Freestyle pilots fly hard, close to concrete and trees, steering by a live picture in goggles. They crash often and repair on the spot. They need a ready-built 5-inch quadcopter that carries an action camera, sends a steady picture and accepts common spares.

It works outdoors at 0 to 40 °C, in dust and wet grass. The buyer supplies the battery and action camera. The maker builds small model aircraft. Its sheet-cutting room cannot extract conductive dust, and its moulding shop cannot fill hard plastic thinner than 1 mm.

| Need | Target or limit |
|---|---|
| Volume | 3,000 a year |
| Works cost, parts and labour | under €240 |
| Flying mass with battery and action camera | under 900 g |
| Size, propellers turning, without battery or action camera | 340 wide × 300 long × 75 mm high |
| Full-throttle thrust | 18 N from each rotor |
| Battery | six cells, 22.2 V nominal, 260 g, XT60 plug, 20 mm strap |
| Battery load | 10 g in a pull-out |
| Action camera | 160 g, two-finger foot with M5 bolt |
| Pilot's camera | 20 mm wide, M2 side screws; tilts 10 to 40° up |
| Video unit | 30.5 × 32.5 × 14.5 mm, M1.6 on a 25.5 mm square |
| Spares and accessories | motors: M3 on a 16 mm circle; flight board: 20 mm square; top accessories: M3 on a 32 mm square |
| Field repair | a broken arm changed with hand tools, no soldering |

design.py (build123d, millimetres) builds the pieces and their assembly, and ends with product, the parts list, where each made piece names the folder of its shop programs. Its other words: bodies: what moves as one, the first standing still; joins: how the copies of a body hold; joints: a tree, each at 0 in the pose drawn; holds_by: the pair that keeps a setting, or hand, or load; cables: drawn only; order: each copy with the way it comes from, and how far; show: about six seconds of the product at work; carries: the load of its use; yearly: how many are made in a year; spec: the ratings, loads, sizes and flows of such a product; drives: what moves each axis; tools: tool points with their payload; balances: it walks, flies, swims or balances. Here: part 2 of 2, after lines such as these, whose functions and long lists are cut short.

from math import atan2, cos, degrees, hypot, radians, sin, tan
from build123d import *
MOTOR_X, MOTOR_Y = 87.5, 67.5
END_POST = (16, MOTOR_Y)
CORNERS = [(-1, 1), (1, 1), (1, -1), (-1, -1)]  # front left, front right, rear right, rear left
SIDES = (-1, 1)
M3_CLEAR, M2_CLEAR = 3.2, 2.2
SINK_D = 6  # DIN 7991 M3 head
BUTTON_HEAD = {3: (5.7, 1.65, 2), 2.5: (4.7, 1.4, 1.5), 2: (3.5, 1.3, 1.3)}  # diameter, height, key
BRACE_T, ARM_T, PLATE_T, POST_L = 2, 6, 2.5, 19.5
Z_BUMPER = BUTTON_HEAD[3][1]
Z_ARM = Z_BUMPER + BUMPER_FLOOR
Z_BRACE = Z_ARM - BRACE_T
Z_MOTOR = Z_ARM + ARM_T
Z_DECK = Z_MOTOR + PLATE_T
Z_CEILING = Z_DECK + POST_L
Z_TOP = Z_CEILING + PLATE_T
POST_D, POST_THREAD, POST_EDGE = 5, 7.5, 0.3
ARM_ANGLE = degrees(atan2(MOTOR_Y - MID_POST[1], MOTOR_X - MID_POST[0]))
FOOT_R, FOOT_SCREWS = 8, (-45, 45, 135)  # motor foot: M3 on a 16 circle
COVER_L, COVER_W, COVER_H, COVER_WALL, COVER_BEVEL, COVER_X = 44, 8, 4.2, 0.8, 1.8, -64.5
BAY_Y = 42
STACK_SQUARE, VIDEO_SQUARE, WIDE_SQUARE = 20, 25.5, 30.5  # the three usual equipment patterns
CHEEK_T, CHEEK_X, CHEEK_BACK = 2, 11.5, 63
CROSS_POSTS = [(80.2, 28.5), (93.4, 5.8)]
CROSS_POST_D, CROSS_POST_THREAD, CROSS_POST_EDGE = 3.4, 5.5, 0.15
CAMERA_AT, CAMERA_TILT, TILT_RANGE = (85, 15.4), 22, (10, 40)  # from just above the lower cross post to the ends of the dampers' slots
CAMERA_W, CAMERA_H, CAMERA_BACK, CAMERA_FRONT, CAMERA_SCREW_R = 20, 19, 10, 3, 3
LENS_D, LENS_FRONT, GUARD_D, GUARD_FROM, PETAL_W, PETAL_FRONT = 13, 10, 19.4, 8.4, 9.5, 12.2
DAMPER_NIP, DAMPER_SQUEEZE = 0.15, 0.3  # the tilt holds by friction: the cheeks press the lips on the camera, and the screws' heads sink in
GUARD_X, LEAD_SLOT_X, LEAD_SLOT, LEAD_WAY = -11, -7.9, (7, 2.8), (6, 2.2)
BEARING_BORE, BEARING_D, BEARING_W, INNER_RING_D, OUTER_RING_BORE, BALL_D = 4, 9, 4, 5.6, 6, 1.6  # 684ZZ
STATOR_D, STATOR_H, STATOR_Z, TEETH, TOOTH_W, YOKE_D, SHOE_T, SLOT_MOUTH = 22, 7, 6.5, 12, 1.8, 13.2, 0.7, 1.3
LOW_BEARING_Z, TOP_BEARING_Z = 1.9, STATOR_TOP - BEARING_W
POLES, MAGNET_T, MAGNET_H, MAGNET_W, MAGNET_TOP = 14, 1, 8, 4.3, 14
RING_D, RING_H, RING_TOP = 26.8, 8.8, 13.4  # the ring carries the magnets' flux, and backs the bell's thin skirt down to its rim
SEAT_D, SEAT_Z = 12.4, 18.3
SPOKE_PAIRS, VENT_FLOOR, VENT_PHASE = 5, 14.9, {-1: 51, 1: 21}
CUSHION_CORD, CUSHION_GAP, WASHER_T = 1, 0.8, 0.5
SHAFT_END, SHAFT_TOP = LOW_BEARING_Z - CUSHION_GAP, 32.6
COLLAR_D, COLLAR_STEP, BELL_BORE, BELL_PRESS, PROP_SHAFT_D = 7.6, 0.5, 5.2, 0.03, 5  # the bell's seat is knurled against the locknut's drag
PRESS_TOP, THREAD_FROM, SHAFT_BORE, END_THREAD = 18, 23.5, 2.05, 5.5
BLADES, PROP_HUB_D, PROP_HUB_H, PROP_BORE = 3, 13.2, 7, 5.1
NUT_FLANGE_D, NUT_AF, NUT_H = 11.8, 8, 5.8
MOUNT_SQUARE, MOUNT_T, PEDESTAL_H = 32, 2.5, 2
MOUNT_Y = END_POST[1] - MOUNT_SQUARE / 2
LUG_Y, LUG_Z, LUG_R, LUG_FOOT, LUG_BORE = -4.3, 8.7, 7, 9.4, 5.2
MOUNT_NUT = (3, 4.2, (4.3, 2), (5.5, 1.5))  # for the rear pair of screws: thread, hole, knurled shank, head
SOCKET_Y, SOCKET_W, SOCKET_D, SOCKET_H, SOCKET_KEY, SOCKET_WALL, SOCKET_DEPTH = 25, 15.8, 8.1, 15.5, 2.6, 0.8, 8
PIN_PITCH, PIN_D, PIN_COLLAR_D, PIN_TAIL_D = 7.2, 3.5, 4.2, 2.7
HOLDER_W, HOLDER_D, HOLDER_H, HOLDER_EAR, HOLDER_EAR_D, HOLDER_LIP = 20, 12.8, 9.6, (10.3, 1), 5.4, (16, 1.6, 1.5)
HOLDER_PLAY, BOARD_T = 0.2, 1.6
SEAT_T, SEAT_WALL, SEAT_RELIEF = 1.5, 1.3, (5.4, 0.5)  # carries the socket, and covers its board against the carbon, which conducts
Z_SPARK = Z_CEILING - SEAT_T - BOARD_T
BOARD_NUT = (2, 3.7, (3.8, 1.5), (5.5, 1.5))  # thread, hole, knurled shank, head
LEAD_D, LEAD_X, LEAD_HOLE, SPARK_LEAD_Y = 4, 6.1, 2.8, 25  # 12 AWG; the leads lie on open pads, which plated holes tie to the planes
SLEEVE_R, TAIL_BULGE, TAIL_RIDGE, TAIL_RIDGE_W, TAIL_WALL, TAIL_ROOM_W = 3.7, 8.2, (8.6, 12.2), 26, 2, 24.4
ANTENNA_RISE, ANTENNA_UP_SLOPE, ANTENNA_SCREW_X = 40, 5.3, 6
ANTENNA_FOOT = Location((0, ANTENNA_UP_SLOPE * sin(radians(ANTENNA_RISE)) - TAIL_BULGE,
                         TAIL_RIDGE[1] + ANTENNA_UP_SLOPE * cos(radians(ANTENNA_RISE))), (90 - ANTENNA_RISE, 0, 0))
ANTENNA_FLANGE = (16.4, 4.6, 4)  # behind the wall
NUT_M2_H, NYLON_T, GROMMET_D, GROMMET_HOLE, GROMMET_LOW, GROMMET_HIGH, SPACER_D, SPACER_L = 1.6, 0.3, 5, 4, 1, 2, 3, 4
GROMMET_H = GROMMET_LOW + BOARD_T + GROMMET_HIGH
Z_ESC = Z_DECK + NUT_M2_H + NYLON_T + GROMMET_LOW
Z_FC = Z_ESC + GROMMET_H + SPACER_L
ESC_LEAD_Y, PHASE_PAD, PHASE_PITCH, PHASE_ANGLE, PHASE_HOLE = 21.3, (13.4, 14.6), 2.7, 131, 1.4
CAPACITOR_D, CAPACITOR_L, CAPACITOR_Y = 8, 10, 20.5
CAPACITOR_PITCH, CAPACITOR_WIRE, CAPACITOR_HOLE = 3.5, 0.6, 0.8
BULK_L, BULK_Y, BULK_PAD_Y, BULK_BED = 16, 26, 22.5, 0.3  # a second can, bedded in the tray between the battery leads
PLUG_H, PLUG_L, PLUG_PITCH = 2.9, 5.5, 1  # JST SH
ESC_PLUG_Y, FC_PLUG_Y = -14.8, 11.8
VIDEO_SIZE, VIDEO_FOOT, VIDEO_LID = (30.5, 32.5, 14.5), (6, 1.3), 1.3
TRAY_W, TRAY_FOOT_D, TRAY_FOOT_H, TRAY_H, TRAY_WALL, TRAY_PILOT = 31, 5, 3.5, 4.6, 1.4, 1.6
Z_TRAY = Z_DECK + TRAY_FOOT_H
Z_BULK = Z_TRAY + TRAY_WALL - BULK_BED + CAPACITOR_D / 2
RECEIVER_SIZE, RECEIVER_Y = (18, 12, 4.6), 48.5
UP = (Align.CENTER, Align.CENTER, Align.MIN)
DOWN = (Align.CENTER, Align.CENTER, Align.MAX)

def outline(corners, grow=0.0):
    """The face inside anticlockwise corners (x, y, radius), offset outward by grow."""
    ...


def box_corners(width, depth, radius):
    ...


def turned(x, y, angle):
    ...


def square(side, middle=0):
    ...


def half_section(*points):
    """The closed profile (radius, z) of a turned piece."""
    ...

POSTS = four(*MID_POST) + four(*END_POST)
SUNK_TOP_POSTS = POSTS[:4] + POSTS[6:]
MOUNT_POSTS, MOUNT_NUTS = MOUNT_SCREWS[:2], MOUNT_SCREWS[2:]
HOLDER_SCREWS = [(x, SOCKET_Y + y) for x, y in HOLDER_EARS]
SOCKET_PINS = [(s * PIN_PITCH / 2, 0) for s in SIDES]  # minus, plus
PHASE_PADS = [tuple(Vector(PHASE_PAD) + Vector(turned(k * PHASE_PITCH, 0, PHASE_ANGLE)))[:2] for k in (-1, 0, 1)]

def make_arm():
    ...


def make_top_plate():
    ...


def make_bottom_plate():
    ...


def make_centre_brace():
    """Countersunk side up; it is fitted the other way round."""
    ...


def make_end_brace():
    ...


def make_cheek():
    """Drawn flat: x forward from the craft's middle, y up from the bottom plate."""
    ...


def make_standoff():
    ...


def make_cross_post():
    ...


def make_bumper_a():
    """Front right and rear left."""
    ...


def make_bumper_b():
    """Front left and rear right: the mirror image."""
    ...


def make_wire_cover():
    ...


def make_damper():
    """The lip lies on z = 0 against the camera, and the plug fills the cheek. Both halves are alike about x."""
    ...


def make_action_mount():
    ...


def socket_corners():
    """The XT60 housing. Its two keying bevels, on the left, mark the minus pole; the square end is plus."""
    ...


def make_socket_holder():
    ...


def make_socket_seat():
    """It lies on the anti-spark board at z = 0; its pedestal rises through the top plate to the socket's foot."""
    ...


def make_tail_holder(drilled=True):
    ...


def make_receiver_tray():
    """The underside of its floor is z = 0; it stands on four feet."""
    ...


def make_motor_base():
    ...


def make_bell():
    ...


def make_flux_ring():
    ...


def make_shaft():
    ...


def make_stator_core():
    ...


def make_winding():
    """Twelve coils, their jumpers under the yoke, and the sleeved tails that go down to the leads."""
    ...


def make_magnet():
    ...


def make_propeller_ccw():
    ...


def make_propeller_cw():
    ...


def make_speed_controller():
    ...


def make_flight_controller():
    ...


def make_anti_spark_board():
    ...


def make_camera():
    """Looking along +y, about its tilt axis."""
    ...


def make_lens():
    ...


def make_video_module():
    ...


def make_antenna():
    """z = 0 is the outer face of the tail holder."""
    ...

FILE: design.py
def make_socket():
    with BuildPart() as socket:
        extrude(outline(socket_corners()), SOCKET_H)
        with BuildSketch(Plane.XY.offset(SOCKET_H)):
            add(outline([(x, y, 0) for x, y, _ in socket_corners()], -SOCKET_WALL))
        extrude(amount=-SOCKET_DEPTH, mode=Mode.SUBTRACT)
        with GridLocations(PIN_PITCH, 0, 2, 1):
            Hole(PIN_COLLAR_D / 2)
    return socket.part


def make_socket_pin():
    """z = 0 is the underside of the socket."""
    board, floor, tip = -PLATE_T - SEAT_T, SOCKET_H - SOCKET_DEPTH, SOCKET_H - 0.6
    with BuildPart() as pin:
        revolve(half_section((0, board - BOARD_T - 0.6), (PIN_TAIL_D / 2, board - BOARD_T - 0.6), (PIN_TAIL_D / 2, board), (PIN_COLLAR_D / 2, board),
                             (PIN_COLLAR_D / 2, floor), (PIN_D / 2, floor), (PIN_D / 2, tip), (0, tip)))
        fillet(pin.edges().sort_by(Axis.Z)[-1], 1.2)
        with Locations((0, 0, tip)):
            for size in ((PIN_D, 0.5), (0.5, PIN_D)):
                Box(*size, 5.5, align=DOWN, mode=Mode.SUBTRACT)
    return pin.part


def make_capacitor():
    """It is seated on the board's face at z = 0."""
    with BuildPart() as capacitor:
        Cylinder(CAPACITOR_D / 2, CAPACITOR_L, align=UP)
        fillet(capacitor.edges().filter_by(GeomType.CIRCLE), 0.6)
        with GridLocations(0, CAPACITOR_PITCH, 1, 2):
            Cylinder(CAPACITOR_WIRE / 2, BOARD_T, align=DOWN)
    return capacitor.part


def make_bulk_capacitor():
    """The can lies along +y from the origin; its legs are cranked down on to the speed controller's pads."""
    drop, toe = Z_ESC + BOARD_T + CAPACITOR_WIRE / 2 - Z_BULK, BULK_PAD_Y - BULK_Y - 1
    with BuildPart() as capacitor:
        with Locations(Plane.XZ):
            Cylinder(CAPACITOR_D / 2, BULK_L, align=DOWN)
        fillet(capacitor.edges().filter_by(GeomType.CIRCLE), 0.6)
        for side in SIDES:
            x = side * CAPACITOR_PITCH / 2
            with BuildLine() as leg:
                FilletPolyline((x, 0, 0), (x, -1.5, 0), (x, -1.5, drop), (x, toe, drop), radius=0.8)
            with BuildSketch(Plane.XZ), Locations((x, 0)):
                Circle(CAPACITOR_WIRE / 2)
            sweep(path=leg.line)
    return capacitor.part


def make_plug(ways):
    """A mated pair on the board's face at z = 0; the wires leave toward -y."""
    with BuildPart() as plug:
        Box(ways * PLUG_PITCH + 2, PLUG_L, PLUG_H, align=UP)
        with Locations((0, -PLUG_L / 2, PLUG_H)):
            Box(ways * PLUG_PITCH, 2.4, 0.5, align=DOWN, mode=Mode.SUBTRACT)  # key
    return plug.part


def make_receiver():
    with BuildPart() as receiver:
        extrude(outline(box_corners(*RECEIVER_SIZE[:2], 1)), RECEIVER_SIZE[2])
        fillet(receiver.edges().group_by(Axis.Z)[-1], 0.6)
    return receiver.part


# ---- Standard parts
def tube(outside, bore, length):
    with BuildPart() as ring:
        Cylinder(outside / 2, length, align=UP)
        Hole(bore / 2)
    return ring.part


def make_inner_ring():
    with BuildPart() as ring:
        add(tube(INNER_RING_D, BEARING_BORE, BEARING_W))
        with Locations((0, 0, BEARING_W / 2)):
            Torus((BEARING_BORE + BEARING_D) / 4, BALL_D / 2 + 0.02, mode=Mode.SUBTRACT)  # raceway
    return ring.part


def make_outer_ring():
    """With its shields and its row of balls, which locates the inner ring"""
    with BuildPart() as ring:
        add(tube(BEARING_D, OUTER_RING_BORE, BEARING_W))
        with Locations((0, 0, BEARING_W / 2)):
            Torus((BEARING_BORE + BEARING_D) / 4, BALL_D / 2)
    return ring.part


def make_grommet():
    with BuildPart() as grommet:
        Cylinder(GROMMET_D / 2, GROMMET_H, align=UP)
        fillet(grommet.edges().filter_by(GeomType.CIRCLE), 0.4)
        with Locations((0, 0, GROMMET_LOW)):
            add(tube(GROMMET_D + 1, GROMMET_HOLE, BOARD_T), mode=Mode.SUBTRACT)
        Hole(2 / 2 + 0.02)
    return grommet.part


def make_cushion():
    with BuildPart() as cushion:
        Torus((BEARING_BORE + CUSHION_CORD) / 2, CUSHION_CORD / 2)
    return cushion.part


def screw_shank(d, length):
    return (0, -length), (0.4 * d, -length), (d / 2, 0.1 * d - length)


def make_button_screw(d, length):
    across, height, key = BUTTON_HEAD[d]
    with BuildPart() as screw:
        with BuildSketch(Plane.XZ):
            with BuildLine():
                Polyline((0.62 * key, height), (0, height), *screw_shank(d, length), (d / 2, 0), (across / 2, 0), (across / 2, 0.15 * height))
                RadiusArc((across / 2, 0.15 * height), (0.62 * key, height), -0.5 * across)
            make_face()
        revolve()
        with BuildSketch(Plane.XY.offset(height)):
            RegularPolygon(key / 2, 6, major_radius=False)
        extrude(amount=-0.65 * height, mode=Mode.SUBTRACT)
    return screw.part


def make_countersunk_screw(length):
    with BuildPart() as screw:
        revolve(half_section(*screw_shank(3, length), (3 / 2, (3 - SINK_D) / 2), (SINK_D / 2, 0), (0, 0)))
        with BuildSketch():
            RegularPolygon(2 / 2, 6, major_radius=False)
        extrude(amount=-1.2, mode=Mode.SUBTRACT)
    return screw.part


def make_pan_screw(d, length, across, height):
    with BuildPart() as screw:
        revolve(half_section(*screw_shank(d, length), (d / 2, 0), (across / 2, 0), (across / 2, height), (0, height)))
        fillet(screw.edges().sort_by(Axis.Z)[-1], 0.5 * height)
        with Locations((0, 0, height)):
            for size in ((d, d / 4), (d / 4, d)):
                Box(*size, 0.6 * height, align=DOWN, mode=Mode.SUBTRACT)
    return screw.part


def make_nut(d, flats, height, collar=0.0):
    with BuildPart() as nut:
        with BuildSketch():
            RegularPolygon(flats / 2, 6, major_radius=False)
        extrude(amount=height)
        if collar:
            Cylinder(0.47 * flats, height + collar, align=UP)
        Hole(d / 2)
    return nut.part


def make_press_nut(d, _hole, shank, head):
    """z = 0 is the face that seats on the plate."""
    with BuildPart() as nut:
        Cylinder(shank[0] / 2, shank[1], align=UP)
        Cylinder(head[0] / 2, head[1], align=DOWN)
        Hole(d / 2)
    return nut.part


def make_propeller_nut():
    with BuildPart() as nut:
        with BuildSketch():
            RegularPolygon(NUT_AF / 2, 6, major_radius=False)
        extrude(amount=NUT_H - 1.6)
        revolve(half_section((0, 0), (NUT_FLANGE_D / 2, 0), (NUT_FLANGE_D / 2, 0.6), (NUT_AF / 2 - 0.2, 1.3), (NUT_AF / 2 - 0.2, NUT_H), (0, NUT_H)))
        fillet(nut.edges().sort_by(Axis.Z)[-1], 0.8)
        Hole(PROP_SHAFT_D / 2)
    return nut.part


# ---- Places
OVER = Rot(180, 0, 0)
HANDS = [sx * sy for sx, sy in CORNERS]  # 1: bumper A and a clockwise propeller
MOTORS = [Location((sx * MOTOR_X, sy * MOTOR_Y, Z_MOTOR), degrees(atan2(sy * sin(radians(ARM_ANGLE)), sx * cos(radians(ARM_ANGLE)))))
          for sx, sy in CORNERS]
ROTORS = [Location((sx * MOTOR_X, sy * MOTOR_Y, Z_MOTOR), -90) for sx, sy in CORNERS]
BELLS = [rotor * Rot(0, 0, VENT_PHASE[sx]) for rotor, (sx, _) in zip(ROTORS, CORNERS)]
TAIL = Pos(0, -END_POST[1], Z_DECK)
CAMERA = Location((0, CAMERA_AT[0], Z_DECK + CAMERA_AT[1]), (CAMERA_TILT, 0, 0))
FACING = {s: Plane((0, 0, 0), (0, 1, 0), (s, 0, 0)).location for s in SIDES}  # z toward that side, x forward

def at(places, z):
    return [Pos(x, y, z) for x, y in places]


def on_each(frames, *heights):
    return [frame * Pos(0, 0, z) for frame in frames for z in heights]


if __name__ == "__main__":
    arm, standoff, end_brace, cheek, cross_post, damper = make_arm(), make_standoff(), make_end_brace(), make_cheek(), make_cross_post(), make_damper()
    bumper_a, bumper_b, wire_cover = make_bumper_a(), make_bumper_b(), make_wire_cover()
    motor_base, stator_core, winding, bell, flux_ring = make_motor_base(), make_stator_core(), make_winding(), make_bell(), make_flux_ring()
    shaft, magnet, cushion, propeller_nut = make_shaft(), make_magnet(), make_cushion(), make_propeller_nut()
    propeller_ccw, propeller_cw = make_propeller_ccw(), make_propeller_cw()
    outer_ring, inner_ring = make_outer_ring(), make_inner_ring()
    shaft_washer, stack_washer = tube(6, 2.7, WASHER_T), tube(5, M2_CLEAR, NYLON_T)
    stack_spacer, mount_nut, board_nut = tube(SPACER_D, 2.1, SPACER_L), make_press_nut(*MOUNT_NUT), make_press_nut(*BOARD_NUT)
    root_screw, top_screw = make_countersunk_screw(16), make_countersunk_screw(8)
    motor_screw, front_mount_screw, rear_mount_screw = (make_button_screw(3, length) for length in (11, 10, 6))
    shaft_screw = make_button_screw(2.5, 4)
    short_screw, socket_screw, stack_screw = (make_button_screw(2, length) for length in (6, 18, 20))
    video_screw, tray_screw = make_pan_screw(1.6, 5, 3.2, 1.3), make_pan_screw(2.2, 9.5, 4.2, 1.8)
    base_nut, small_locknut = make_nut(2, 4, NUT_M2_H), make_nut(2, 4, NUT_M2_H, 0.6)
    grommet, socket_pin, stack_plug = make_grommet(), make_socket_pin(), make_plug(8)
    stack = square(STACK_SQUARE)

    assembly = Compound(children=[
        Pos(0, 0, Z_MOTOR) * make_bottom_plate(),  # Bottom plate-1
        Pos(0, 0, Z_CEILING) * make_top_plate(),  # Top plate-1
        Pos(0, 0, Z_ARM) * OVER * make_centre_brace(),  # Centre brace-1
        *[Pos(0, s * END_POST[1], Z_ARM) * OVER * end_brace for s in (1, -1)],  # End brace
        *[m * (Pos(0, 0, -ARM_T) if hand > 0 else OVER) * arm for m, hand in zip(MOTORS, HANDS)],  # Arm
        *[p * standoff for p in at(POSTS, Z_DECK)],  # Standoff
        *[p * OVER * root_screw for p in at(POSTS, Z_BRACE)],  # Root screw
        *[p * top_screw for p in at(SUNK_TOP_POSTS, Z_TOP)],  # Top screw
        *[p * bumper_a for p in on_each(MOTORS[1::2], Z_BUMPER - Z_MOTOR)],  # Bumper A
        *[p * bumper_b for p in on_each(MOTORS[::2], Z_BUMPER - Z_MOTOR)],  # Bumper B
        *[m * Pos(COVER_X, 0, 0) * wire_cover for m in MOTORS],  # Wire cover
        *[m * Pos(*turned(FOOT_R, 0, hand * a), Z_BUMPER - Z_MOTOR) * OVER * motor_screw for m, hand in zip(MOTORS, HANDS) for a in FOOT_SCREWS],  # Motor screw
        *[m * motor_base for m in MOTORS],  # Motor base
        *[p * stator_core for p in on_each(MOTORS, STATOR_Z)],  # Stator core
        *[p * winding for p in on_each(MOTORS, STATOR_Z)],  # Stator winding
        *[p * outer_ring for p in on_each(MOTORS, LOW_BEARING_Z, TOP_BEARING_Z)],  # Bearing outer ring
        *[p * inner_ring for p in on_each(ROTORS, LOW_BEARING_Z, TOP_BEARING_Z)],  # Bearing inner ring
        *[r * shaft for r in ROTORS],  # Motor shaft
        *[b * bell for b in BELLS],  # Motor bell
        *[p * flux_ring for p in on_each(ROTORS, RING_TOP - RING_H)],  # Flux ring
        *[p * Rot(0, 0, k * 360 / POLES) * magnet for p in on_each(BELLS, MAGNET_TOP - MAGNET_H) for k in range(POLES)],  # Magnet
        *[p * cushion for p in on_each(ROTORS, LOW_BEARING_Z - CUSHION_GAP / 2)],  # Cushion ring
        *[p * shaft_washer for p in on_each(ROTORS, SHAFT_END - WASHER_T)],  # Shaft washer
        *[p * OVER * shaft_screw for p in on_each(ROTORS, SHAFT_END - WASHER_T)],  # Shaft screw
        *[p * propeller_ccw for p in on_each(ROTORS[::2], SEAT_Z)],  # Propeller CCW
        *[p * propeller_cw for p in on_each(ROTORS[1::2], SEAT_Z)],  # Propeller CW
        *[p * propeller_nut for p in on_each(ROTORS, SEAT_Z + PROP_HUB_H)],  # Propeller nut
        *[Pos(x, 0, Z_DECK) * FACING[1] * cheek for x in (-CHEEK_X - CHEEK_T, CHEEK_X)],  # Cheek
        *[Pos(-CHEEK_X, y, Z_DECK + z) * FACING[1] * cross_post for y, z in CROSS_POSTS],  # Cross post
        *[Pos(s * (CHEEK_X + CHEEK_T), y, Z_DECK + z) * FACING[s] * short_screw for s in SIDES for y, z in CROSS_POSTS],  # Cage screw
        *[CAMERA * Pos(s * (CAMERA_W / 2 - DAMPER_NIP), 0, 0) * FACING[s] * damper for s in SIDES],  # Camera damper
        CAMERA * make_camera(),  # Camera-1
        CAMERA * Pos(0, LENS_FRONT - 1.5, 0) * Rot(-90, 0, 0) * make_lens(),  # Lens-1
        *[CAMERA * Pos(s * (CHEEK_X + CHEEK_T - DAMPER_SQUEEZE), 0, z * CAMERA_SCREW_R) * FACING[s] * short_screw for s in SIDES for z in SIDES],  # Camera screw
        Pos(0, MOUNT_Y, Z_TOP) * make_action_mount(),  # Action camera mount-1
        *[p * front_mount_screw for p in at(MOUNT_POSTS, Z_TOP + MOUNT_T)],  # Front mount screw
        *[p * rear_mount_screw for p in at(MOUNT_NUTS, Z_TOP + MOUNT_T)],  # Rear mount screw
        *[p * mount_nut for p in at(MOUNT_NUTS, Z_CEILING)],  # Mount nut
        Pos(0, SOCKET_Y, Z_TOP) * make_socket_holder(),  # Socket holder-1
        Pos(0, SOCKET_Y, Z_TOP) * make_socket(),  # Battery socket-1
        *[Pos(0, SOCKET_Y) * p * socket_pin for p in at(SOCKET_PINS, Z_TOP)],  # Socket pin
        Pos(0, SOCKET_Y, Z_SPARK) * make_anti_spark_board(),  # Anti-spark board-1
        Pos(0, SOCKET_Y, Z_SPARK + BOARD_T) * make_socket_seat(),  # Socket seat-1
        *[p * socket_screw for p in at(HOLDER_SCREWS, Z_TOP + HOLDER_H)],  # Socket screw
        *[p * board_nut for p in at(HOLDER_SCREWS, Z_SPARK)],  # Socket nut
        TAIL * make_tail_holder(),  # Tail holder-1
        TAIL * ANTENNA_FOOT * make_antenna(),  # Antenna-1
        *[TAIL * ANTENNA_FOOT * Pos(s * ANTENNA_SCREW_X, 0, 0) * short_screw for s in SIDES],  # Antenna screw
        Pos(0, -BAY_Y, Z_DECK) * make_video_module(),  # Video module-1
        *[p * OVER * video_screw for p in at(square(VIDEO_SQUARE, -BAY_Y), Z_MOTOR)],  # Video screw
        Pos(0, BAY_Y, Z_TRAY) * make_receiver_tray(),  # Receiver tray-1
        Pos(0, RECEIVER_Y, Z_TRAY + TRAY_WALL) * make_receiver(),  # Receiver-1
        *[p * OVER * tray_screw for p in at(square(VIDEO_SQUARE, BAY_Y), Z_MOTOR)],  # Tray screw
        *[p * OVER * stack_screw for p in at(stack, Z_MOTOR)],  # Stack screw
        *[p * base_nut for p in at(stack, Z_DECK)],  # Base nut
        *[p * stack_washer for p in at(stack, Z_DECK + NUT_M2_H)],  # Stack washer
        *[p * grommet for z in (Z_ESC, Z_FC) for p in at(stack, z - GROMMET_LOW)],  # Grommet
        *[p * stack_spacer for p in at(stack, Z_FC - GROMMET_LOW - SPACER_L)],  # Stack spacer
        *[p * small_locknut for p in at(stack, Z_FC + BOARD_T + GROMMET_HIGH)],  # Stack nut
        Pos(0, 0, Z_ESC) * make_speed_controller(),  # Speed controller-1
        Pos(0, 0, Z_FC) * make_flight_controller(),  # Flight controller-1
        Pos(0, CAPACITOR_Y, Z_ESC) * OVER * make_capacitor(),  # Capacitor-1
        Pos(0, BULK_Y, Z_BULK) * make_bulk_capacitor(),  # Bulk capacitor-1
        *[Pos(0, y, z) * Rot(0, 180, 0) * stack_plug for y, z in ((ESC_PLUG_Y, Z_ESC), (-FC_PLUG_Y, Z_FC))],  # Stack plug
        Pos(0, -FC_PLUG_Y, Z_FC + BOARD_T) * make_plug(6),  # Video plug-1
        Pos(0, FC_PLUG_Y, Z_FC) * OVER * make_plug(4),  # Receiver plug-1
    ])


# ---- Product
CARBON = {"material": "carbon fibre", "finish": "#525254 plastic"}
SOFT = {"material": "TPU", "finish": "#38383a plastic"}
SMOKED = {"material": "PC", "finish": "#b9babd plastic"}
ANODISED = "#55565a anodised aluminium"
CAN = {"material": "aluminium 6061-T6", "finish": "#4a4c56 anodised aluminium"}
LOCKED, PITCH = " with locking patch", {2: 0.4, 3: 0.5}
ROTOR_NAMES = ["front left", "front right", "rear right", "rear left"]
PROPELLERS = ["Propeller CCW-1", "Propeller CW-1", "Propeller CCW-2", "Propeller CW-2"]
BUMPERS = ["Bumper B-1", "Bumper A-1", "Bumper B-2", "Bumper A-2"]
ABOVE, BELOW, LEFT, RIGHT = [0, 0, 1], [0, 0, -1], [-1, 0, 0], [1, 0, 0]


def copies(name, count, batch=1):
    """The names of the batch-th lot of count copies."""
    return [f"{name}-{(batch - 1) * count + k}" for k in range(1, count + 1)]


def thread(d, pitch, start, end, male=False):
    return {"male": male, "d": d, "pitch": pitch, "from": list(start), "to": list(end)}


def button_screw(d, length, locking=LOCKED):
    return {"bought": f"button head socket screw M{d} x {length}{locking}", "material": "steel", "finish": "zinc steel",
            "threads": [thread(d, PITCH[d], (0, 0, 0), (0, 0, -length), True)]}


def sunk_screw(length):
    return {"bought": f"DIN 7991 countersunk socket screw M3 x {length}{LOCKED}", "material": "steel", "finish": "zinc steel",
            "threads": [thread(3, PITCH[3], (0, 0, -1.7), (0, 0, -length), True)]}


def press_nut(d, hole, shank, head):
    return {"bought": f"knurled press nut M{d} for a {hole} hole", "material": "steel", "finish": "zinc steel",
            "threads": [thread(d, PITCH[d], (0, 0, shank[1]), (0, 0, -head[1]))]}


def put(names, way=None, travel=20):
    return {"put": names if isinstance(names, list) else [names], **({"from": list(way), "travel": travel} if way else {})}


def rotor_copies(n):
    return [*(f"{name}-{n}" for name in ("Motor bell", "Motor shaft", "Flux ring", "Cushion ring", "Shaft washer", "Shaft screw", "Propeller nut")),
            *copies("Magnet", POLES, n), *copies("Bearing inner ring", 2, n), PROPELLERS[n - 1]]


def motor_joins(n):
    return [[f"Stator core-{n}", f"Motor base-{n}", "glue"], [f"Flux ring-{n}", f"Motor bell-{n}", "glue"],
            [f"Motor shaft-{n}", f"Motor bell-{n}", "press"], [f"Wire cover-{n}", f"Arm-{n}", "glue"],
            *([m, f"Flux ring-{n}", "glue"] for m in copies("Magnet", POLES, n)),
            *([ring, f"Motor base-{n}", "press"] for ring in copies("Bearing outer ring", 2, n))]


def motor_steps(n):
    """The finished bell is spun, and balanced to G6.3 with dabs of compound between its magnets; then it slides into the bearings by hand."""
    low, top = ([f"Bearing {ring} ring-{k}" for ring in ("outer", "inner")] for k in (2 * n - 1, 2 * n))
    return [{"group": f"bell {n}", "steps": [put(f"Motor bell-{n}"), put(f"Flux ring-{n}", BELOW, 12), put(copies("Magnet", POLES, n), BELOW, 12),
                                             put(f"Motor shaft-{n}", BELOW, 30)]},
            {"group": f"motor {n}", "steps": [put(f"Motor base-{n}"), put(low, BELOW, 8), put(top, ABOVE, 8),
                                              put([f"Stator core-{n}", f"Stator winding-{n}"], ABOVE, 16), put(f"@bell {n}", ABOVE, 16),
                                              put(f"Cushion ring-{n}", BELOW, 5), put(f"Shaft washer-{n}", BELOW, 5), put(f"Shaft screw-{n}", BELOW, 8)]}]


def spot(place, x=0.0, y=0.0, z=0.0):
    return [round(v, 2) for v in (place * Pos(x, y, z)).position]


def heading(place, x=0.0, y=0.0, z=0.0):
    return [round(v, 3) for v in ((place * Pos(x, y, z)).position - place.position).normalized()]


def cable(d, finish, *points):
    return {"d": d, "finish": finish, "through": [list(p) if isinstance(p[0], str) else ["frame", list(p[0]), list(p[1])] for p in points]}


def motor_lead(n, k):
    """Lead k of motor n: out under the guard, along the strut, round the standoff and on to its pad."""
    (sx, sy), motor, across = CORNERS[n], MOTORS[n], (k - 1) * 1.8 * HANDS[n]
    inward, (pad_x, pad_y) = heading(motor, -1), PHASE_PADS[k]
    return cable(1.7, "black rubber", (spot(motor, LEAD_SLOT_X - 0.5, across, 1), inward), (spot(motor, COVER_X + COVER_L, across, 1), inward),
                 (spot(motor, COVER_X + 3, across, 1), inward),
                 ((sx * (27.6 - 1.1 * k), sy * (25 + 1.5 * k), Z_DECK + 3), (-sx * 0.8, -sy * 0.15, 0.55)),
                 ((sx * pad_x, sy * pad_y, Z_ESC + BOARD_T + 0.9), (-sx * 0.7, -sy * 0.7, -0.1)))


def ribbon(colours, *points):
    """Wires side by side in x, at the pitch of their plugs."""
    return [cable(0.8, f"{colour} plastic", *(((x + (k - (len(colours) - 1) / 2) * PLUG_PITCH, y, z), way) for (x, y, z), way in points))
            for k, colour in enumerate(colours)]


AFT, FORE, PLUG_MID, VIDEO_FRONT = (0, -1, 0), (0, 1, 0), PLUG_H / 2, VIDEO_SIZE[1] / 2 - BAY_Y
COAX_X, COAX_BAY_X = -7.4, -9.4  # through the stack, and outside the red lead
CAMERA_LEAD = ["camera", spot(CAMERA, 0, -CAMERA_BACK - 1.2, -4), heading(CAMERA, 0, -1)]
ANTENNA = TAIL * ANTENNA_FOOT

product = {
    "name": "5-inch FPV freestyle quadcopter",
    "yearly": 3000,
    "balances": True,
    "pieces": {
        "Bottom plate": {"folder": "bottom_plate", **CARBON},
        "Top plate": {"folder": "top_plate", **CARBON},
        "Centre brace": {"folder": "centre_brace", **CARBON},
        "End brace": {"folder": "end_brace", **CARBON},
        "Arm": {"folder": "arm", **CARBON},
        "Cheek": {"folder": "cheek", **CARBON},
        "Standoff": {"folder": "standoff", "material": "aluminium 6061-T6", "finish": ANODISED,
                     "threads": [thread(3, 0.5, (0, 0, 0), (0, 0, POST_THREAD)), thread(3, 0.5, (0, 0, POST_L), (0, 0, POST_L - POST_THREAD))]},
        "Cross post": {"folder": "cross_post", "material": "aluminium 6061-T6", "finish": ANODISED,
                       "threads": [thread(2, 0.4, (0, 0, 0), (0, 0, CROSS_POST_THREAD)),
                                   thread(2, 0.4, (0, 0, 2 * CHEEK_X), (0, 0, 2 * CHEEK_X - CROSS_POST_THREAD))]},
        "Bumper A": {"folder": "bumper_a", **SOFT},
        "Bumper B": {"folder": "bumper_b", **SOFT},
        "Action camera mount": {"folder": "action_mount", **SOFT},
        "Tail holder": {"folder": "tail_holder", **SOFT},
        "Receiver tray": {"folder": "receiver_tray", **SOFT},
        "Socket holder": {"folder": "socket_holder", "material": "PA6 V0", "finish": "#222224 plastic"},
        "Socket seat": {"folder": "socket_seat", "material": "PA6 V0", "finish": "#222224 plastic"},
        "Camera damper": {"folder": "damper", "material": "silicone", "finish": "#3c3c3e plastic"},
        "Wire cover": {"folder": "wire_cover", "material": "PC", "finish": "clear"},
        "Propeller CCW": {"bought": "three-blade propeller 5.1 x 3.5, counter-clockwise, 5 mm bore", **SMOKED, "grams": 3.5},
        "Propeller CW": {"bought": "three-blade propeller 5.1 x 3.5, clockwise, 5 mm bore", **SMOKED, "grams": 3.5},
        "Motor base": {"folder": "motor_base", "material": "aluminium 6061-T6", "finish": ANODISED},
        "Motor bell": {"folder": "bell", "material": "aluminium 7075-T6", "finish": ANODISED},
        "Flux ring": {"folder": "flux_ring", "material": "mild steel S235", "finish": "zinc steel"},
        "Motor shaft": {"folder": "shaft", "material": "alloy steel 42CrMo4", "finish": "stainless steel",
                        "threads": [thread(5, 0.8, (0, 0, SHAFT_TOP), (0, 0, THREAD_FROM), True),
                                    thread(2.5, 0.45, (0, 0, SHAFT_END), (0, 0, SHAFT_END + END_THREAD))]},
        "Speed controller": {"folder": "speed_controller", "material": "FR4", "finish": "green plastic"},
        "Flight controller": {"folder": "flight_controller", "material": "FR4", "finish": "green plastic"},
        "Anti-spark board": {"folder": "anti_spark_board", "material": "FR4", "finish": "black plastic"},
        "Stator core": {"bought": "wound brushless motor stator 2207, 12 slots, 1750 rpm/V, 25.2 V 40 A", "material": "electrical steel M270-35A",
                        "finish": "#2f6b2a paint", "grams": 8.5},
        "Stator winding": {"bought": "wound brushless motor stator 2207, 12 slots, 1750 rpm/V, 25.2 V 40 A", "material": "copper", "finish": "copper", "grams": 5},
        "Magnet": {"bought": "arc magnet N52H 8 x 4.3 x 1", "material": "steel", "finish": "chrome", "grams": 0.26},
        "Bearing outer ring": {"bought": "BEARING 684"},
        "Bearing inner ring": {"bought": "BEARING 684"},
        "Cushion ring": {"bought": "ORING 4x1"},
        "Shaft washer": {"bought": "ISO7089 M2.5"},
        "Shaft screw": {"bought": "ISO7380 M2.5x4" + LOCKED},
        "Propeller nut": {"bought": "flanged nylon-insert locknut M5, low", "material": "steel", "finish": "zinc steel", "grams": 1.5,
                          "threads": [thread(5, 0.8, (0, 0, 0), (0, 0, NUT_H))]},
        "Root screw": sunk_screw(16),
        "Top screw": sunk_screw(8),
        "Motor screw": button_screw(3, 11),  # ends flush with the motor's leg, under the winding
        "Front mount screw": {"bought": "ISO7380 M3x10" + LOCKED, "finish": "zinc steel"},
        "Rear mount screw": {"bought": "ISO7380 M3x6" + LOCKED, "finish": "zinc steel"},
        "Mount nut": press_nut(*MOUNT_NUT),
        "Cage screw": button_screw(2, 6),
        "Camera screw": button_screw(2, 6),
        "Antenna screw": button_screw(2, 6),
        "Socket screw": button_screw(2, 18),
        "Stack screw": button_screw(2, 20, ""),
        "Socket nut": press_nut(*BOARD_NUT),
        "Stack nut": {"bought": "ISO10511 M2"},
        "Base nut": {"bought": "ISO4032 M2"},
        "Stack washer": {"bought": "NYLON M2"},
        "Video screw": {"bought": "ISO7045 M1.6x5" + LOCKED},
        "Tray screw": {"bought": "TAPPING 2.2x9.5", "finish": "blackened steel"},
        "Grommet": {"bought": "silicone stack grommet M2 for a 4 mm hole", "material": "silicone", "finish": "black rubber"},
        "Stack spacer": {"bought": "spacer sleeve 3 x 2.1 x 4", "material": "aluminium 6061-T6", "finish": "aluminium"},
        "Camera": {"bought": "HD FPV camera, 155 degrees, 20 mm wide", "material": "aluminium 6061-T6", "finish": "#2c2c2e paint", "grams": 7.8,
                   "threads": [thread(2, 0.4, (s * CAMERA_W / 2, 0, z * CAMERA_SCREW_R), (s * (CAMERA_W / 2 - 3.5), 0, z * CAMERA_SCREW_R)) for s, z in CORNERS]},
        "Lens": {"bought": "HD FPV camera, 155 degrees, 20 mm wide", "material": "glass", "finish": "#23262f plastic", "grams": 0.5},
        "Video module": {"bought": "digital video transmitter 5.8 GHz, 7.4 to 26.4 V, 12 W", "material": "aluminium 6061-T6", "finish": "#606164 paint", "grams": 28,
                         "threads": [thread(1.6, 0.35, (x, y, 0), (x, y, 3.5)) for x, y in square(VIDEO_SQUARE)]},
        "Antenna": {"bought": "flange-mount video antenna 2.4 and 5.8 GHz", "material": "ABS", "finish": "#343436 plastic", "grams": 4,
                    "threads": [thread(2, 0.4, (s * ANTENNA_SCREW_X, 0, -TAIL_WALL), (s * ANTENNA_SCREW_X, 0, -TAIL_WALL - ANTENNA_FLANGE[2])) for s in SIDES]},
        "Receiver": {"bought": "sleeved radio receiver 2.4 GHz with chip antenna, 5 V 0.5 W", "material": "PVC", "finish": "#58585a plastic", "grams": 1.5},
        "Battery socket": {"bought": "XT60 board-mount connector, 60 A", "material": "PA6", "finish": "#1c1c1e plastic", "grams": 1.3},
        "Socket pin": {"bought": "XT60 board-mount connector, 60 A", "material": "brass C360", "finish": "brass", "grams": 1.5},
        "Capacitor": {"bought": "sleeved polymer capacitor 220 uF 35 V, radial, 8 x 10", **CAN, "grams": 0.9},
        "Bulk capacitor": {"bought": "sleeved polymer capacitor 470 uF 35 V, radial, 8 x 16", **CAN, "grams": 1.4},
        "Stack plug": {"bought": "JST SH connector pair, 8 ways", "material": "PA6", "finish": "white plastic", "grams": 0.3},
        "Video plug": {"bought": "JST SH connector pair, 6 ways", "material": "PA6", "finish": "white plastic", "grams": 0.25},
        "Receiver plug": {"bought": "JST SH connector pair, 4 ways", "material": "PA6", "finish": "white plastic", "grams": 0.2},
    },
    "bodies": {"frame": [], **{f"{name} rotor": rotor_copies(n) for n, name in enumerate(ROTOR_NAMES, 1)},
               "camera": ["Camera-1", "Lens-1", *copies("Camera screw", 4)]},
    "joins": [*(join for n in range(1, 5) for join in motor_joins(n)),
              ["Receiver-1", "Receiver tray-1", "glue"],  # double-sided tape, as under the wire covers
              *([nut, "Top plate-1", "press"] for nut in copies("Mount nut", 2)),
              *([nut, "Anti-spark board-1", "press"] for nut in copies("Socket nut", 2)),
              ["Battery socket-1", "Socket seat-1", "glue"], ["Bulk capacitor-1", "Receiver tray-1", "glue"],
              *([pin, *join] for pin in copies("Socket pin", 2) for join in (("Battery socket-1", "press"), ("Anti-spark board-1", "solder"))),
              *([part, "Speed controller-1", "solder"] for part in ("Capacitor-1", "Bulk capacitor-1", "Stack plug-1")),
              *([part, "Flight controller-1", "solder"] for part in ("Stack plug-2", "Video plug-1", "Receiver plug-1"))],
    "joints": [*({"name": name, "type": "hinge", "on": "frame", "moves": f"{name} rotor", "at": spot(rotor, z=STATOR_Z), "axis": [0, 0, -hand]}
                 for name, rotor, hand in zip(ROTOR_NAMES, ROTORS, HANDS)),
               {"name": "camera tilt", "type": "hinge", "on": "frame", "moves": "camera", "at": spot(CAMERA), "axis": RIGHT,
                "range": [tilt - CAMERA_TILT for tilt in TILT_RANGE], "holds_by": ["Camera screw-1", "Camera damper-1"]}],
    # 1750 rpm/V gives 5.5 mN m an ampere: 31 A rated, 40 A in a burst. On 22.2 V: 38,900 rpm unloaded; 31,500 rpm, 38 A and 18 N at full throttle
    "drives": [{"joint": name, "by": [f"Stator core-{n}", f"Flux ring-{n}"], "rated": 0.17, "peak": 0.22, "speed": 233400}
               for n, name in enumerate(ROTOR_NAMES, 1)],
    "tools": [{"on": "Action camera mount-1", "at": [0, MOUNT_Y + LUG_Y, Z_TOP + LUG_Z], "payload_kg": 0.16}],
    # Battery rail, 22.2 V (25.2 V full): 6 A in a hover, 60 A steadily (the XT60's rating), 160 A in bursts; 152 A empties the pack in 33 s.
    #   The pilot's 6S pack, XT60 socket (minus at its bevels), anti-spark board (four 40 V MOSFETs, 1.4 W each at 160 A), two 12 AWG silicone
    #   leads, speed controller (two shunts, 1.3 W each at 160 A; 690 uF; a suppressor that clamps at 32.5 V). As on all such craft there is no
    #   fuse: the shunts report the current, pulling the pack is the isolator, and the radio's arming switch stops the motors.
    # Each motor, 31 A rated and 40 A peak: one bridge of 40 V, 1.8 milliohm MOSFETs (5 W hot at 31 A, in the propellers' wash), by three
    #   20 AWG leads; it is timed by back-EMF and has no encoder or brake. All four together draw that only in bursts.
    # Flight controller, battery rail, 1 A with what it feeds: the eight-way lead, which also carries current sense, telemetry and four throttle signals.
    # Video module, 12 V 1 A from a step-down converter on the flight controller: the six-way lead. It feeds the camera by the coaxial bundle
    #   and the antenna by two coaxial leads. That antenna, outside the carbon, also takes the control link, which comes in as SBUS.
    # Receiver, a second control link for close range, 5 V 0.1 A from the flight controller's other converter: the four-way lead.
    # Processor, gyro, barometer and log memory, 3.3 V 0.15 A: the flight controller's own regulator.
    "cables": [
        *(motor_lead(n, k) for n in range(4) for k in range(3)),
        *(cable(LEAD_D, finish, ((s * LEAD_X, SOCKET_Y + SPARK_LEAD_Y, Z_SPARK - LEAD_D / 2), AFT),
                ((s * LEAD_X, ESC_LEAD_Y, Z_ESC + BOARD_T + LEAD_D / 2), AFT)) for s, finish in ((-1, "#b81414 plastic"), (1, "black plastic"))),
        *ribbon(["black", "red", "white", "blue", "orange", "brown", "green", "yellow"],
                ((0, ESC_PLUG_Y - PLUG_L / 2, Z_ESC - PLUG_MID), AFT), ((0, ESC_PLUG_Y - 7, (Z_ESC + Z_FC) / 2 - PLUG_MID), ABOVE),
                ((0, -FC_PLUG_Y - PLUG_L / 2, Z_FC - PLUG_MID), FORE)),
        *ribbon(["red", "black", "white", "grey", "brown", "yellow"],
                ((0, -FC_PLUG_Y - PLUG_L / 2, Z_FC + BOARD_T + PLUG_MID), AFT), ((0, VIDEO_FRONT, Z_DECK + 12.5), AFT)),
        *ribbon(["black", "red", "white", "yellow"],
                ((0, FC_PLUG_Y + PLUG_L / 2, Z_FC - PLUG_MID), FORE), *(((0, y, Z_BULK + CAPACITOR_D / 2 + 0.7), FORE) for y in (BULK_Y, BULK_Y + BULK_L)),
                ((0, RECEIVER_Y, Z_TRAY + TRAY_WALL + RECEIVER_SIZE[2]), (0, 0.5, -1))),
        cable(1.8, "black rubber", CAMERA_LEAD, ((-6.5, 57, Z_DECK + 11), (-0.35, -1, 0)), ((COAX_BAY_X, BAY_Y, Z_DECK + 10.7), AFT),
              ((COAX_BAY_X, 25, Z_DECK + 9.3), (0, -1, -0.1)), *(((COAX_X, y, Z_ESC + 5.2), AFT) for y in (12, -12, VIDEO_FRONT))),
        *(cable(1.1, "black rubber", (spot(ANTENNA, s * 0.7, 0, -TAIL_WALL - ANTENNA_FLANGE[2]), heading(ANTENNA, z=-1)),
                ((s * 3, VIDEO_FRONT - VIDEO_SIZE[1], Z_DECK + 10), FORE)) for s in SIDES),
    ],

    "order": [
        *(step for n in range(1, 5) for step in motor_steps(n)),
        {"group": "speed controller", "steps": [put("Speed controller-1"), put(["Capacitor-1", "Stack plug-1"], BELOW, 5), put(copies("Grommet", 4), ABOVE, 6)]},
        {"group": "flight controller", "steps": [put("Flight controller-1"), put(["Stack plug-2", "Receiver plug-1"], BELOW, 5),
                                                 put("Video plug-1", ABOVE, 5), put(copies("Grommet", 4, 2), ABOVE, 6)]},
        {"group": "cage", "steps": [put(["Camera-1", "Lens-1"]), put("Camera damper-1", LEFT, 6), put("Camera damper-2", RIGHT, 6),
                                    put(copies("Camera screw", 2), LEFT, 8), put(copies("Camera screw", 2, 2), RIGHT, 8),
                                    put("Cheek-1", LEFT, 6), put(copies("Cross post", 2), RIGHT, 30), put(copies("Cage screw", 2), LEFT, 8),
                                    put("Cheek-2", RIGHT, 6), put(copies("Cage screw", 2, 2), RIGHT, 8)]},
        {"group": "tail", "steps": [put("Tail holder-1"), put("Antenna-1", heading(ANTENNA, y=1), 12), put(copies("Antenna screw", 2), heading(ANTENNA, z=1), 6)]},
        {"group": "socket", "steps": [put("Anti-spark board-1"), put(copies("Socket nut", 2), BELOW, 5), put("Socket seat-1", ABOVE, 5),
                                      put(["Battery socket-1", *copies("Socket pin", 2)], ABOVE, 10)]},
        {"group": "lid", "steps": [put("Top plate-1"), put(copies("Mount nut", 2), BELOW, 5), put("Action camera mount-1", ABOVE),
                                   put(copies("Rear mount screw", 2), ABOVE, 12)]},
        put("Bottom plate-1"),
        put(copies("Stack screw", 4), BELOW, 22), put(copies("Base nut", 4), ABOVE), put(copies("Stack washer", 4), ABOVE),
        put(["Video module-1", "Receiver tray-1"], ABOVE), put([*copies("Video screw", 4), *copies("Tray screw", 4)], BELOW, 11), put("Receiver-1", ABOVE, 8),
        put(copies("Arm", 4), BELOW, 10), put(["Centre brace-1", *copies("End brace", 2)], BELOW, 10),
        put(copies("Standoff", 8), ABOVE, 10), put(copies("Root screw", 8), BELOW),
        put(BUMPERS, BELOW, 10), *(put(f"@motor {n}", ABOVE, 10) for n in range(1, 5)), put(copies("Motor screw", 12), BELOW, 14),
        put("@speed controller", ABOVE, 26), put("Bulk capacitor-1", ABOVE, 12),
        put(copies("Wire cover", 4), ABOVE, 6), put(copies("Stack spacer", 4), ABOVE, 14),
        put("@flight controller", ABOVE, 12), put(copies("Stack nut", 4), ABOVE, 6),
        put("@cage", ABOVE, 25), put("@tail", ABOVE, 22),
        # The battery leads are soldered at both ends with the lid off. The socket stays with them: lid and holder pass over it, and lift off it again
        put("@socket", ABOVE, 15), put("@lid", ABOVE, 20), put("Socket holder-1", ABOVE), put(copies("Socket screw", 2), ABOVE),
        put([*copies("Top screw", 6), *copies("Front mount screw", 2)], ABOVE, 12),
        put(PROPELLERS, ABOVE, 16), put(copies("Propeller nut", 4), ABOVE, 10),
    ],
    "show": [{"move": {"camera tilt": TILT_RANGE[1] - CAMERA_TILT}, "seconds": 0.8},
             {"move": {"camera tilt": 0}, "seconds": 0.6},
             {"move": {name: 360 for name in ROTOR_NAMES}, "seconds": 1.4},
             {"move": {name: 3600 for name in ROTOR_NAMES}, "seconds": 3.2, "steady": True}],
    "carries": [{"on": ["Top plate-1"], "newtons": 26}],  # a 260 g battery in a 10 g pull-out
    "spec": {"grams": 410, "volts": 22.2,
             "mates": [["Action camera mount-1", f"holes {MOUNT_SQUARE}"], ["Motor base-1", f"PCD {2 * FOOT_R}"], ["Flight controller-1", f"holes {STACK_SQUARE}"]],
             "loads": [{"on": f"Motor base-{n}", "newtons": 18, "way": ABOVE} for n in range(1, 5)]},  # full thrust
}
